**Kick-off: pendant compass**

Our customers who wear a watch chain or neck chain want a small working compass to hang on it. It is jewellery first, but it must show the way. The wearer lays it on an open hand and sees the hand through its middle.

We plan 1,200 a year.

**Size and looks**
- Case no more than 20 mm across and 6 mm thick; no more than 30 mm high with its hanger.
- No more than 5 g.
- A clear view from front to back, at least 8 mm across.
- Polished, in a rose-gold colour, with no nickel against the skin.

**Use**
- Eight directions marked, with north told apart at a glance.
- Held up to 15° off level, it must still give the right one of the eight. Take the horizontal part of the Earth's field as 18 µT.
- Held level, it settles within 15 s of a quarter turn.
- It hangs, swings and turns over all day, and must work whenever it is picked up. Nothing inside should need the wearer's attention.

**Loads and surroundings**
- A 20 N tug on the chain.
- A 100 N thumb on either face.
- −10 to 50 °C, and pocket dust. It is not for swimming.

**Interface**
- Chain ends and watch-chain swivels need a round opening of 4.8 to 5.4 mm, in a section no thicker than 1.5 mm.
- The hanger must fold at least 90° towards either face.

We are a small manufacturing jeweller with benches for casting, setting, engraving, enamelling and plating, and a machine room with presses, lathes, mills and a laser. Outside firms supply glass, stones, mouldings, springs, magnets, chain and heat treatment.

## Design

## What a tiny magnet can afford

Eight directions lie 45° apart, so the needle may err by 22.5° at most. A steel needle of 1.12 mm³, magnetised to an estimated 0.21 T, has a moment of 1.12 × 10⁻⁹ × 0.21 / (4π × 10⁻⁷) ≈ 0.00019 A·m². In 18 µT that gives at most 3.4 nN·m. Friction and imbalance must stay well below this, and that governs the inside of the case.

The outside has two load cases: 20 N on the chain and 100 N on a window.

## Carrying a needle in a hole you can see through

| Choice | Options | Decision |
|---|---|---|
| Needle support | Cup on a post; bridge across the opening; two-pointed arbor between the windows | The arbor. A cup can lift off its post when the pendant turns over, unless something holds it from above. A bridge crosses the view. |
| Damping | Liquid; air | Air. About 340 mm³ of liquid growing 0.1% per kelvin needs some 20 mm³ of expansion room over 60 K, and a seal. |
| Window thickness | 1.0 mm; 1.5 mm | 1.5 mm; the sum is below. |
| Closing the case | Screwed ring; burnished lip | The lip. A 20 mm case has room for a thread, but a screwed ring adds a piece and a seam, and can work loose. |

Each crystal has a pit 0.4 mm deep in its inner face, and the arbor stands between the two pits. Whichever point is lower carries the weight; the other keeps the arbor upright.

## Points small enough not to drag

The pit is a 60° vee with a bottom of 0.08 mm radius. The arbor's points are 30° cones ending in balls of 0.04 mm radius, so only the ball touches.

Needle and arbor weigh about 18 mg, or 0.177 mN. With the case tilted 15° and the arbor leaning up to 3° more in its pits, friction is 0.3 × 0.177 mN × 0.04 mm × sin 18° ≈ 0.66 nN·m. That holds the needle about 11° off north. A ball of 0.1 mm radius would hold it 29° off and fail.

Balance matters as much. A centre of mass 0.01 mm off the axis adds 0.177 mN × 0.01 mm × sin 18° ≈ 0.55 nN·m. Together the two errors reach about 21°. The forked tail therefore balances the arrowhead on paper, and each needle is balanced by hand after magnetising.

The field's dip is a larger error, and the pits cannot cure it. Where the horizontal part is 18 µT, as in northern Europe, the vertical part is about 45 µT. A 15° tilt to the side turns 45 × sin 15° ≈ 12 µT of that into the needle's plane, which swings it arctan(12 / 18) ≈ 33° off. Before release, the arbor must give way to a pivot on which the needle stays level when the case tilts. Three things have to be worked out: how it keeps hold of the needle when the pendant turns over, how far the needle's weight must hang below its point to resist the dip, and the room to tilt. At 15° the needle's ends move 3.55 × sin 15° ≈ 0.9 mm against the case, and only 0.55 mm is free behind them. The model doesn't have this pivot yet; it still has the arbor.

The needle is 7.1 mm long and sweeps a 7.3 mm circle, inside the 8.8 mm between the dial's teeth.

## A thumb must not pinch the points

The dial (0.3 mm) and spacer (1.7 mm) hold the crystals 2.0 mm apart and take the clamping force. The arbor is 2.0 + 2 × 0.4 − 0.06 = 2.74 mm long, which leaves 0.06 mm of end play. Spacers in 0.05 mm grades bring each compass to between 0.04 and 0.09 mm.

Under the pit, 1.1 mm of glass remains. Treated as a simply supported plate with 100 N spread over a 10 mm thumb print, it bends at 11.5 N·mm/mm, so the stress is 6 × 11.5 / 1.1² ≈ 57 MPa. The pit's small radius raises this to an estimated 66 MPa. Toughened glass takes about 150 MPa. A 1.0 mm crystal would keep 0.6 mm under the pit and reach 192 MPa.

A 100 N pinch bends each crystal in by about 0.01 mm. The two together close about 0.02 mm, less than the smallest end play.

## Case and dial

The seat is 16.23 mm for 16.2 mm crystals, which keeps the pits in line. Each lip leaves a 15.4 mm window and overlaps the glass by 0.4 mm all round. The outside bulges to 18 mm. Two crystals and the gap make 5.0 mm.

The dial's opening is the outline of two squares turned 45° to each other. It leaves eight teeth, each with a mark. Seven carry a tick and north a fleur-de-lis. North stands 10° anticlockwise of the eye.

## Hanging it up

The jump ring has a 5.1 mm bore and 1.4 mm wire. With its cut at the side, the opposite side carries everything: 20 N × 3.25 mm = 65 N·mm, or 241 MPa in bending. Tension and the ring's curve bring the inside to about 300 MPa. Hard-drawn 9 carat rose gold yields at roughly 500 MPa. Wire of 1.0 mm would pass 650 MPa.

The eye's hole runs sideways, so the ring lies flat in the plane of the case and folds towards either face.

## Pieces and processes at 1,200 a year

Press tools hardly pay at this number; lathe, laser and small jigs do.

| Piece | Material | Process | What it asks of the shape |
|---|---|---|---|
| Rim | Solid 9 carat rose gold | Turned from tube, polished | Front lip starts as an upright collar, thin enough to roll down |
| Eye | Solid 9 carat rose gold | Lost-wax cast, foot milled | Rounded section; foot hollowed to the band |
| Jump ring | Solid 9 carat rose gold | Bent from hard-drawn wire | One radius, one narrow cut |
| Dial | Brass C260, gilt | Laser cut, engraved | Sheet thicker than the deepest groove (0.17 mm) |
| Spacer | Brass C360 | Turned from tube, faced | Plain ring, graded heights |
| Arbor | Tool steel O1 | Turned, hardened, seat ground, tips burnished | Each point turned as a free end; a collar to hold it by |
| Needle | Spring steel, blued | Laser cut, hole reamed | Waist (0.55 mm) wider than the strip is thick (0.15 mm) |
| Crystals, 2 | Toughened glass | Bought, ground and polished | One shape for both sides; pit polished before toughening |

For the rose gold, the program names brass and bronze as the nearest grades. The alloy has no nickel, and the dial's gilding goes on without a nickel underlayer. Nickel is unwelcome on the skin and magnetic beside the needle.

## Closing it without touching the points

1. Hard-solder the eye to the rim, true the seat on a mandrel and polish. All hot work ends here.
2. Press the needle on the arbor, with the collar on a hollow stump and a hollow punch above. Magnetise and balance it.
3. Lay the rear crystal, dial and spacer in the rim.
4. Stand the arbor in the pit. Its collar is 0.1 mm above the glass and props it within about 8° of upright. The upper tip is then about 0.37 mm off the axis, and the upper pit's mouth gathers it from 0.55 mm.
5. Lower the front crystal. Check the end play and change the spacer grade if needed.
6. Burnish the lip down over the bevel.
7. Twist the jump ring open, thread it through the eye and close it.

## Check against the brief

| Target | Verdict |
|---|---|
| Case 20 × 6 mm | Met: 18 × 5.0 mm |
| Height 30 mm | Met: 27 mm |
| Mass 5 g | Met: about 4.6 g in rose gold; about 4.0 g with the program's brass and bronze |
| Clear view 8 mm | Met: 8.8 mm between the teeth, with only the needle and arbor in it |
| Rose-gold colour, no nickel | Met: solid 9 carat rose gold, alloyed without nickel |
| Eight marks, north distinct | Met: seven ticks and a fleur-de-lis |
| Right direction at 15° tilt | Missed: dip alone can swing the needle 33°, against 22.5° allowed; friction and imbalance add up to 21° |
| Settles in 15 s | To be tested: estimate 8 to 9 s with the arbor; the new pivot needs its own sum |
| Works after swinging and turning over | To be tested once the new pivot's hold is worked out; the arbor's pits are over four times as deep as the largest end play |
| 20 N tug | Met by calculation: about 300 MPa in the ring, the most stressed piece, which yields at roughly 500 MPa |
| 100 N thumb | To be tested: an estimated 66 MPa in the pit, of about 150 MPa |
| −10 to 50 °C | Met: at −10 °C the seat closes on the glass by about 0.004 mm, out of 0.03 mm (0.02 mm with the largest glass) |
| Dust | To be tested; the lips do not keep water out |
| Chain opening and section | Met: 5.1 mm, within 4.8 to 5.4 mm, and 1.4 mm, under 1.5 mm |
| Folds 90° | Met: 130° each way |

**Trade-offs and open points**
- The arbor stands square to the case, so the needle tilts with it. The wearer must hold the compass level, which misses the brief and stays open until the new pivot is in the model.
- There is no shock setting, so a fall on stone can bruise a tip or a pit.
- The burnished lip closes the case for good.
- The glass is level with the lips and will meet the table.
- The same 100 N on a 2 mm spot gives about 160 MPa in the pit, past the glass's limit. Before release the crystals need more glass under the pit; the 6 mm limit leaves 1 mm, to be shared by both crystals and the new pivot.
- At its tightest, the press fit stretches the needle's bore by 1.6%, which is past yield. The fit must be eased without losing its grip, or the hub shown not to crack.

design.py (build123d, millimetres) builds the pieces and their assembly, and ends with product, the parts list, where each made piece names the folder of its shop programs. Its other words: bodies: what moves as one, the first standing still; joins: how the copies of a body hold; joints: a tree, each at 0 in the pose drawn; holds_by: the pair that keeps a setting, or hand, or load; lifted: off the floor for this move; stops: copies that meet at the end of a range; order: each copy with the way it comes from, and how far; show: about six seconds of the product at work; set: formed after fitting; slack: loose by nature, but captive; in_place: wound, tied or threaded where it sits; yearly: how many are made in a year; spec: the ratings, loads, sizes and flows of such a product; tolerances: datums, sizes and fits that matter, by piece.

FILE: design.py
"""See-through fob compass: a needle on a two-pointed arbor, between two crystals in a burnished rim."""
from math import radians, sin, sqrt, tan

from build123d import *


# Crystals
GLASS_D, GLASS_T = 16.2, 1.5
ARRIS = 0.1  # leads the glass into its seat, and clears the seat's corner
TABLE_D = 12.6  # the flat inside the bevel
BEVEL_SLOPE = 0.22
PIT_ANGLE, PIT_R, PIT_DEPTH = 60, 0.08, 0.4  # the arbor's bearing, a polished vee with a round bottom
MOUTH_ANGLE, MOUTH_D = 120, 1.1  # gathers the point as the case is closed

# Dial
DIAL_D = 16.1
DIAL_T = 0.3  # thick enough to be engraved
STAR_D = 11.5  # over the points of the opening
POINTS = 8
NORTH = 10  # degrees anticlockwise of the eye
GRAVER_ANGLE = 120
TICK = ((0, 4.9), (0, 6.1), 0.4)  # a stroke of the graver: from, to, width
LILY_MIDDLE = [((0, 4.9), (0, 5.9), 0.3), ((0, 6), (0, 6.4), 0.55), ((-0.4, 5.5), (0.4, 5.5), 0.15)]
LILY_SIDE = [((0.95, 5.8), (1.1, 6.05), 0.6), ((0.8, 5.8), (0.5, 5.15), 0.2), ((0.55, 5.15), (0.9, 5.1), 0.15)]
# North is a fleur-de-lis.
NORTH_MARK = LILY_MIDDLE + [((s * x0, y0), (s * x1, y1), w) for (x0, y0), (x1, y1), w in LILY_SIDE for s in (1, -1)]

# Spacer
SPACER_H, GRADE = 1.7, 0.05  # also stocked one grade lower and higher, to pick for 0.04 to 0.09 of end play
GAP = DIAL_T + SPACER_H  # between the crystals

# Rim
CASE_D = 18
CASE_H = GAP + 2 * GLASS_T
MID = CASE_H / 2
WINDOW_D = 15.4
LIP_D, LIP_OUTER_R, LIP_INNER_R = 16.9, 0.3, 0.2
SEAT_D = GLASS_D + 0.03  # keeps the two pits in line
BAND_R = 4  # of the bulge between the lips
BAND_H = 2 * sqrt(BAND_R**2 - (BAND_R - (CASE_D - LIP_D) / 2) ** 2)

# Eye
EYE_W, EYE_CROWN = 2.3, 0.7
EYE_D, EYE_HOLE_D = 3.9, 1.8
EYE_Y = 10.6  # from the middle of the case
FOOT_D, FOOT_H, NECK_D = 3.2, 0.45, 2.1
FOOT_Y = CASE_D / 2 - EYE_Y  # from the middle of the eye

RING_R, WIRE_D = 3.25, 1.4  # radius to the middle of the wire
RING_CUT, RING_CUT_AT = 3, 16  # degrees
RING_Y = 14
SWING = 130  # degrees each way, until it lies on the rim

# Needle
NEEDLE_L = 7.1
NEEDLE_T = 0.15
HUB_D = 1.8
HOLE_D = 0.9
WAIST_X, WAIST_W, WAIST_R = 1.2, 0.55, 0.3
BARB_X, HEAD_W, HEAD_HOLLOW = 2.95, 1.9, 0.04
TAIL_W, NOTCH_R, CORNER_R = 2.0, 0.5, 0.15
HEADING = 232  # of the arrowhead, degrees from +x

# Arbor
END_PLAY = 0.06
ARBOR_L = GAP + 2 * PIT_DEPTH - END_PLAY
BOSS_D = HOLE_D + 0.01  # a press fit in the needle
POINT_ANGLE, TIP_R = 30, 0.04  # hardened, each ending in a polished ball
COLLAR_D, COLLAR_H = 1.4, 0.45  # the needle lies on its front, and its back takes the thrust of the press
COLLAR_GAP = 0.1  # to the rear crystal: until the case is shut it props the arbor, within 8 degrees of upright
COLLAR_Z = PIT_DEPTH + COLLAR_GAP  # from the rear tip
NEEDLE_Z = COLLAR_Z + COLLAR_H
APEX = TIP_R / sin(radians(POINT_ANGLE / 2)) - TIP_R  # what the ball takes off a sharp point
TAPER = 2 * tan(radians(POINT_ANGLE / 2))
PIVOT_D = TAPER * (COLLAR_Z + APEX)  # where the rear point meets the collar
BOSS_Z = ARBOR_L + APEX - BOSS_D / TAPER  # where the front point begins


def bevel_z(d):
    """Height of a crystal's bevel at diameter d, from the middle of the case."""
    return MID - BEVEL_SLOPE * (d - TABLE_D) / 2


def groove_depth(width):
    return width / 2 / tan(radians(GRAVER_ANGLE / 2))


def corners(sketch, *points):
    """The corners of a sketch that lie nearest to the points."""
    return [sketch.vertices().sort_by_distance(p)[0] for p in points]


def make_band():
    """The bulging outside of the rim, solid."""
    with BuildPart() as band:
        with BuildSketch(Plane.XZ):
            with BuildLine():
                arc = ThreePointArc((LIP_D / 2, -BAND_H / 2), (CASE_D / 2, 0), (LIP_D / 2, BAND_H / 2))
                Polyline(arc @ 1, (0, BAND_H / 2), (0, -BAND_H / 2), arc @ 0)
            make_face()
        revolve(axis=Axis.Z)
    return band.part


def make_lip():
    """The front lip, lying on the bevel of its crystal."""
    outer, inner = (LIP_D / 2, MID), (WINDOW_D / 2, MID)
    with BuildPart() as lip:
        with BuildSketch(Plane.XZ) as section:
            Polygon((SEAT_D / 2, BAND_H / 2), (LIP_D / 2, BAND_H / 2), outer, inner,
                    (WINDOW_D / 2, bevel_z(WINDOW_D)), (SEAT_D / 2, bevel_z(SEAT_D)), align=None)
            fillet(corners(section, outer), LIP_OUTER_R)
            fillet(corners(section, inner), LIP_INNER_R)
        revolve(axis=Axis.Z)
    return lip.part


def make_rim(front=None):
    """front: the collar that stands in place of the front lip until it is burnished down."""
    band, lip = make_band(), make_lip()
    with BuildPart() as rim:
        add(band)
        Hole(SEAT_D / 2)
        add(lip, rotation=(180, 0, 0))
        add(front or lip)
    return rim.part


def make_eye():
    """A half-round loop about x, on a flared foot that is hollowed to the band."""
    band = make_band()
    widest = EYE_D / 2 - EYE_CROWN
    with BuildPart() as eye:
        with BuildSketch():
            with Locations((0, widest)):
                Ellipse(EYE_W / 2, EYE_CROWN)
                Rectangle(EYE_W, EYE_CROWN, align=(Align.CENTER, Align.MAX), mode=Mode.SUBTRACT)
                Ellipse(EYE_W / 2, widest - EYE_HOLE_D / 2)
        revolve(axis=Axis.X)
        with BuildSketch():
            with BuildLine():
                flare = RadiusArc((FOOT_D / 2, FOOT_Y), (NECK_D / 2, FOOT_Y + FOOT_H), (FOOT_D - NECK_D) / 2)
                Polyline(flare @ 1, (0, FOOT_Y + FOOT_H), (0, FOOT_Y - FOOT_H), (FOOT_D / 2, FOOT_Y - FOOT_H), flare @ 0)
            make_face()
        revolve(axis=Axis.Y)
        with Locations((0, -EYE_Y)):
            add(band, mode=Mode.SUBTRACT)
    return eye.part


def make_jump_ring():
    with BuildPart() as ring:
        with BuildSketch(Plane.XZ):
            with Locations((RING_R, 0)):
                Circle(WIRE_D / 2)
        revolve(axis=Axis.Z, revolution_arc=360 - RING_CUT)
    return ring.part


def make_crystal():
    """Inner face on z = 0."""
    with BuildPart() as crystal:
        with BuildSketch(Plane.XZ) as section:
            Polygon((0, 0), (GLASS_D / 2, 0), (GLASS_D / 2, bevel_z(GLASS_D) - GAP / 2), (TABLE_D / 2, GLASS_T), (0, GLASS_T), align=None)
            chamfer(section.vertices().group_by(Axis.X)[-1], ARRIS)
            with BuildLine():
                bottom = CenterArc((0, PIT_DEPTH - PIT_R), PIT_R, 90, PIT_ANGLE / 2 - 90)
                flank = PolarLine(bottom @ 1, PIT_DEPTH, PIT_ANGLE / 2 - 90)
                Polyline(flank @ 1, (0, (flank @ 1).Y), bottom @ 0)
            make_face(mode=Mode.SUBTRACT)
            Polygon((0, 0), (MOUTH_D / 2, 0), (0, MOUTH_D / 2 / tan(radians(MOUTH_ANGLE / 2))), align=None, mode=Mode.SUBTRACT)
        revolve(axis=Axis.Z)
    return crystal.part


def make_spacer():
    """Lies under the front lip and keeps the clamping force off the arbor."""
    with BuildPart() as spacer:
        with BuildSketch():
            Circle(DIAL_D / 2)
            Circle(WINDOW_D / 2, mode=Mode.SUBTRACT)
        extrude(amount=SPACER_H)
    return spacer.part


def make_stroke(start, end, width):
    """The vee groove, with round ends, that the graver cuts below z = 0."""
    way, depth = Vector(end) - Vector(start), groove_depth(width)
    with BuildPart() as groove:
        for point, turn in ((start, 1), (end, -1)):
            with BuildSketch(Plane(point, x_dir=Axis.Z.direction.cross(way), z_dir=way)):
                Polygon((0, 0), (0, -depth), (width / 2, 0), align=None)
            revolve(axis=Axis(point, (0, 0, turn)), revolution_arc=180)
        with BuildSketch(Plane(start, x_dir=Axis.Z.direction.cross(way), z_dir=way)):
            Polygon((-width / 2, 0), (0, -depth), (width / 2, 0), align=None)
        extrude(amount=way.length)
    return groove.part


def make_dial():
    """North along +y. The opening is two squares; a mark stands on each tooth between their corners."""
    step = 360 / POINTS
    tick, north = make_stroke(*TICK), [make_stroke(*stroke) for stroke in NORTH_MARK]
    with BuildPart() as dial:
        with BuildSketch():
            Circle(DIAL_D / 2)
            for turn in (step / 2, -step / 2):
                RegularPolygon(STAR_D / 2, 4, rotation=turn, mode=Mode.SUBTRACT)
        extrude(amount=DIAL_T)
        with Locations((0, 0, DIAL_T)):
            add(north, mode=Mode.SUBTRACT)
            with PolarLocations(0, POINTS - 1, start_angle=step, angular_range=360 - step):
                add(tick, mode=Mode.SUBTRACT)
    return dial.part


def make_needle():
    """Arrowhead along +x; the forked tail balances it."""
    end = NEEDLE_L / 2
    barb, prong = (BARB_X, HEAD_W / 2), (-end, TAIL_W / 2)
    with BuildPart() as needle:
        with BuildSketch() as half:
            with BuildLine():
                SagittaArc((end, 0), barb, HEAD_HOLLOW)
                Polyline(barb, (WAIST_X, WAIST_W / 2), (-WAIST_X, WAIST_W / 2), prong, (-end, 0), (end, 0))
            make_face()
            Circle(HUB_D / 2)
            with Locations((-end, 0)):
                Circle(NOTCH_R, mode=Mode.SUBTRACT)
            fillet(corners(half, barb, prong, (-end, NOTCH_R)), CORNER_R)
            fillet(corners(half, (HUB_D / 2, WAIST_W / 2), (-HUB_D / 2, WAIST_W / 2)), WAIST_R)
            split(bisect_by=Plane.ZX)
            mirror(about=Plane.XZ)
        extrude(amount=NEEDLE_T)
        Hole(HOLE_D / 2)
    return needle.part


def make_arbor():
    """Origin at the rear tip."""
    with BuildPart() as arbor:
        with BuildSketch(Plane.XZ):
            with BuildLine():
                rear = CenterArc((0, TIP_R), TIP_R, -90, 90 - POINT_ANGLE / 2)
                front = CenterArc((0, ARBOR_L - TIP_R), TIP_R, 90, POINT_ANGLE / 2 - 90)
                Polyline(rear @ 1, (PIVOT_D / 2, COLLAR_Z), (COLLAR_D / 2, COLLAR_Z), (COLLAR_D / 2, NEEDLE_Z),
                         (BOSS_D / 2, NEEDLE_Z), (BOSS_D / 2, BOSS_Z), front @ 1)
                Line(front @ 0, rear @ 0)
            make_face()
        revolve(axis=Axis.Z)
    return arbor.part


if __name__ == "__main__":
    crystal = make_crystal()
    pivot = Location((0, 0, GLASS_T - PIT_DEPTH), (0, 0, HEADING))
    assembly = Compound(children=[
        Location((0, 0, MID)) * make_rim(),  # Rim-1
        Location((0, EYE_Y, MID)) * make_eye(),  # Eye-1
        Location((0, RING_Y, MID), (0, 0, RING_CUT_AT)) * make_jump_ring(),  # Jump ring-1
        Location((0, 0, GLASS_T), (180, 0, 0)) * crystal,  # Crystal-1
        Location((0, 0, GLASS_T), (0, 0, NORTH)) * make_dial(),  # Dial-1
        Location((0, 0, GLASS_T + DIAL_T)) * make_spacer(),  # Spacer-1
        Location((0, 0, GLASS_T + GAP)) * crystal,  # Crystal-2
        pivot * make_arbor(),  # Arbor-1
        pivot * Location((0, 0, NEEDLE_Z)) * make_needle(),  # Needle-1
    ])

UP = [0, 0, 1]
product = {
    "name": "Fob compass",
    "yearly": 1200,
    "pieces": {
        "Rim": {"folder": "rim", "material": "brass C260", "finish": "#e2b9a8 rose gold", "set": True},
        "Eye": {"folder": "eye", "material": "phosphor bronze", "finish": "#e2b9a8 rose gold"},
        "Jump ring": {"folder": "jump_ring", "material": "phosphor bronze", "finish": "#e2b9a8 rose gold"},
        # The glass grinder edges it to 0.01 either way, then sinks and polishes the pit before toughening,
        # within 0.01 of the middle and 0.02 of its depth
        "Crystal": {"bought": f"toughened watch glass {GLASS_D} x {GLASS_T}, polished {PIT_ANGLE} degree vee pit R{PIT_R} x {PIT_DEPTH}",
                    "material": "glass", "finish": "clear", "grams": 0.73},
        "Dial": {"folder": "dial", "material": "brass C260", "finish": "gilt brass"},
        "Spacer": {"folder": "spacer", "material": "brass C360", "finish": "brass"},
        "Arbor": {"folder": "arbor", "material": "tool steel O1", "finish": "polished steel"},
        # Once on its arbor, the needle is magnetised, arrowhead to north, and balanced by hand
        "Needle": {"folder": "needle", "material": "spring steel", "finish": "#2f6aa8 blued steel"},
    },
    "bodies": {"case": ["Rim-1"], "needle": ["Needle-1", "Arbor-1"], "ring": ["Jump ring-1"]},
    "joins": [
        ["Eye-1", "Rim-1", "solder"],  # hard solder, by torch; the seat is then trued on a mandrel
        ["Rim-1", "Crystal-2", "stake"],  # the front lip is burnished over the bevel, last, and clamps the stack
        ["Arbor-1", "Needle-1", "press"],  # by a hollow punch, with the collar on a hollow stump, so that neither point is touched
    ],
    # The press fit alone holds the needle when the case lies face down.
    "tolerances": {
        "Needle": {"features": [{"at": [HOLE_D / 2, 0, NEEDLE_T / 2], "size": [0, 0.005]}]},
        "Arbor": {"features": [{"at": [BOSS_D / 2, 0, NEEDLE_Z + NEEDLE_T / 2], "size": [0, 0.004]}]},
    },
    "joints": [
        # The "load" is the Earth's field, which turns the needle and holds it on north
        {"name": "needle", "type": "hinge", "on": "case", "moves": "needle", "at": [0, 0, MID], "axis": UP, "holds_by": "load"},
        # The ring is loose: besides this swing it twists a little and runs round through the eye
        {"name": "swing", "type": "hinge", "on": "case", "moves": "ring", "at": [0, RING_Y - RING_R, MID], "axis": [1, 0, 0],
         "range": [-SWING, SWING], "slack": True, "holds_by": "hand", "lifted": True},
    ],
    "stops": [{"joint": "swing", "at": end, "between": ["Jump ring-1", "Rim-1"]} for end in (-SWING, SWING)],
    "order": [
        {"put": ["Rim-1"]},
        {"put": ["Eye-1"], "from": [0, 1, 0], "travel": 5},
        {"put": ["Crystal-1"], "from": UP, "travel": 8},
        {"put": ["Dial-1"], "from": UP, "travel": 8},
        {"put": ["Spacer-1"], "from": UP, "travel": 8},
        {"group": "pivot", "steps": [{"put": ["Arbor-1"]}, {"put": ["Needle-1"], "from": UP, "travel": 3}]},
        {"put": ["@pivot"], "from": UP, "travel": 8},
        {"put": ["Crystal-2"], "from": UP, "travel": 8},
        {"put": ["Jump ring-1"], "in_place": "opened"},
    ],
    "show": [{"move": {"swing": 60}, "seconds": 0.7}, {"move": {"swing": 0}, "seconds": 0.7}]
    + [{"move": {"needle": 90 + NORTH - HEADING + over}, "seconds": 0.9} for over in (-90, 50, -25, 10, 0)],
    "spec": {"size": [CASE_D, 27, CASE_H], "grams": 4.15, "loads": [
        {"on": "Jump ring-1", "newtons": 20, "way": [0, 1, 0]},  # a tug on the chain
        {"on": "Crystal-2", "newtons": 100, "way": [0, 0, -1]},  # a thumb on the glass
    ]},
}
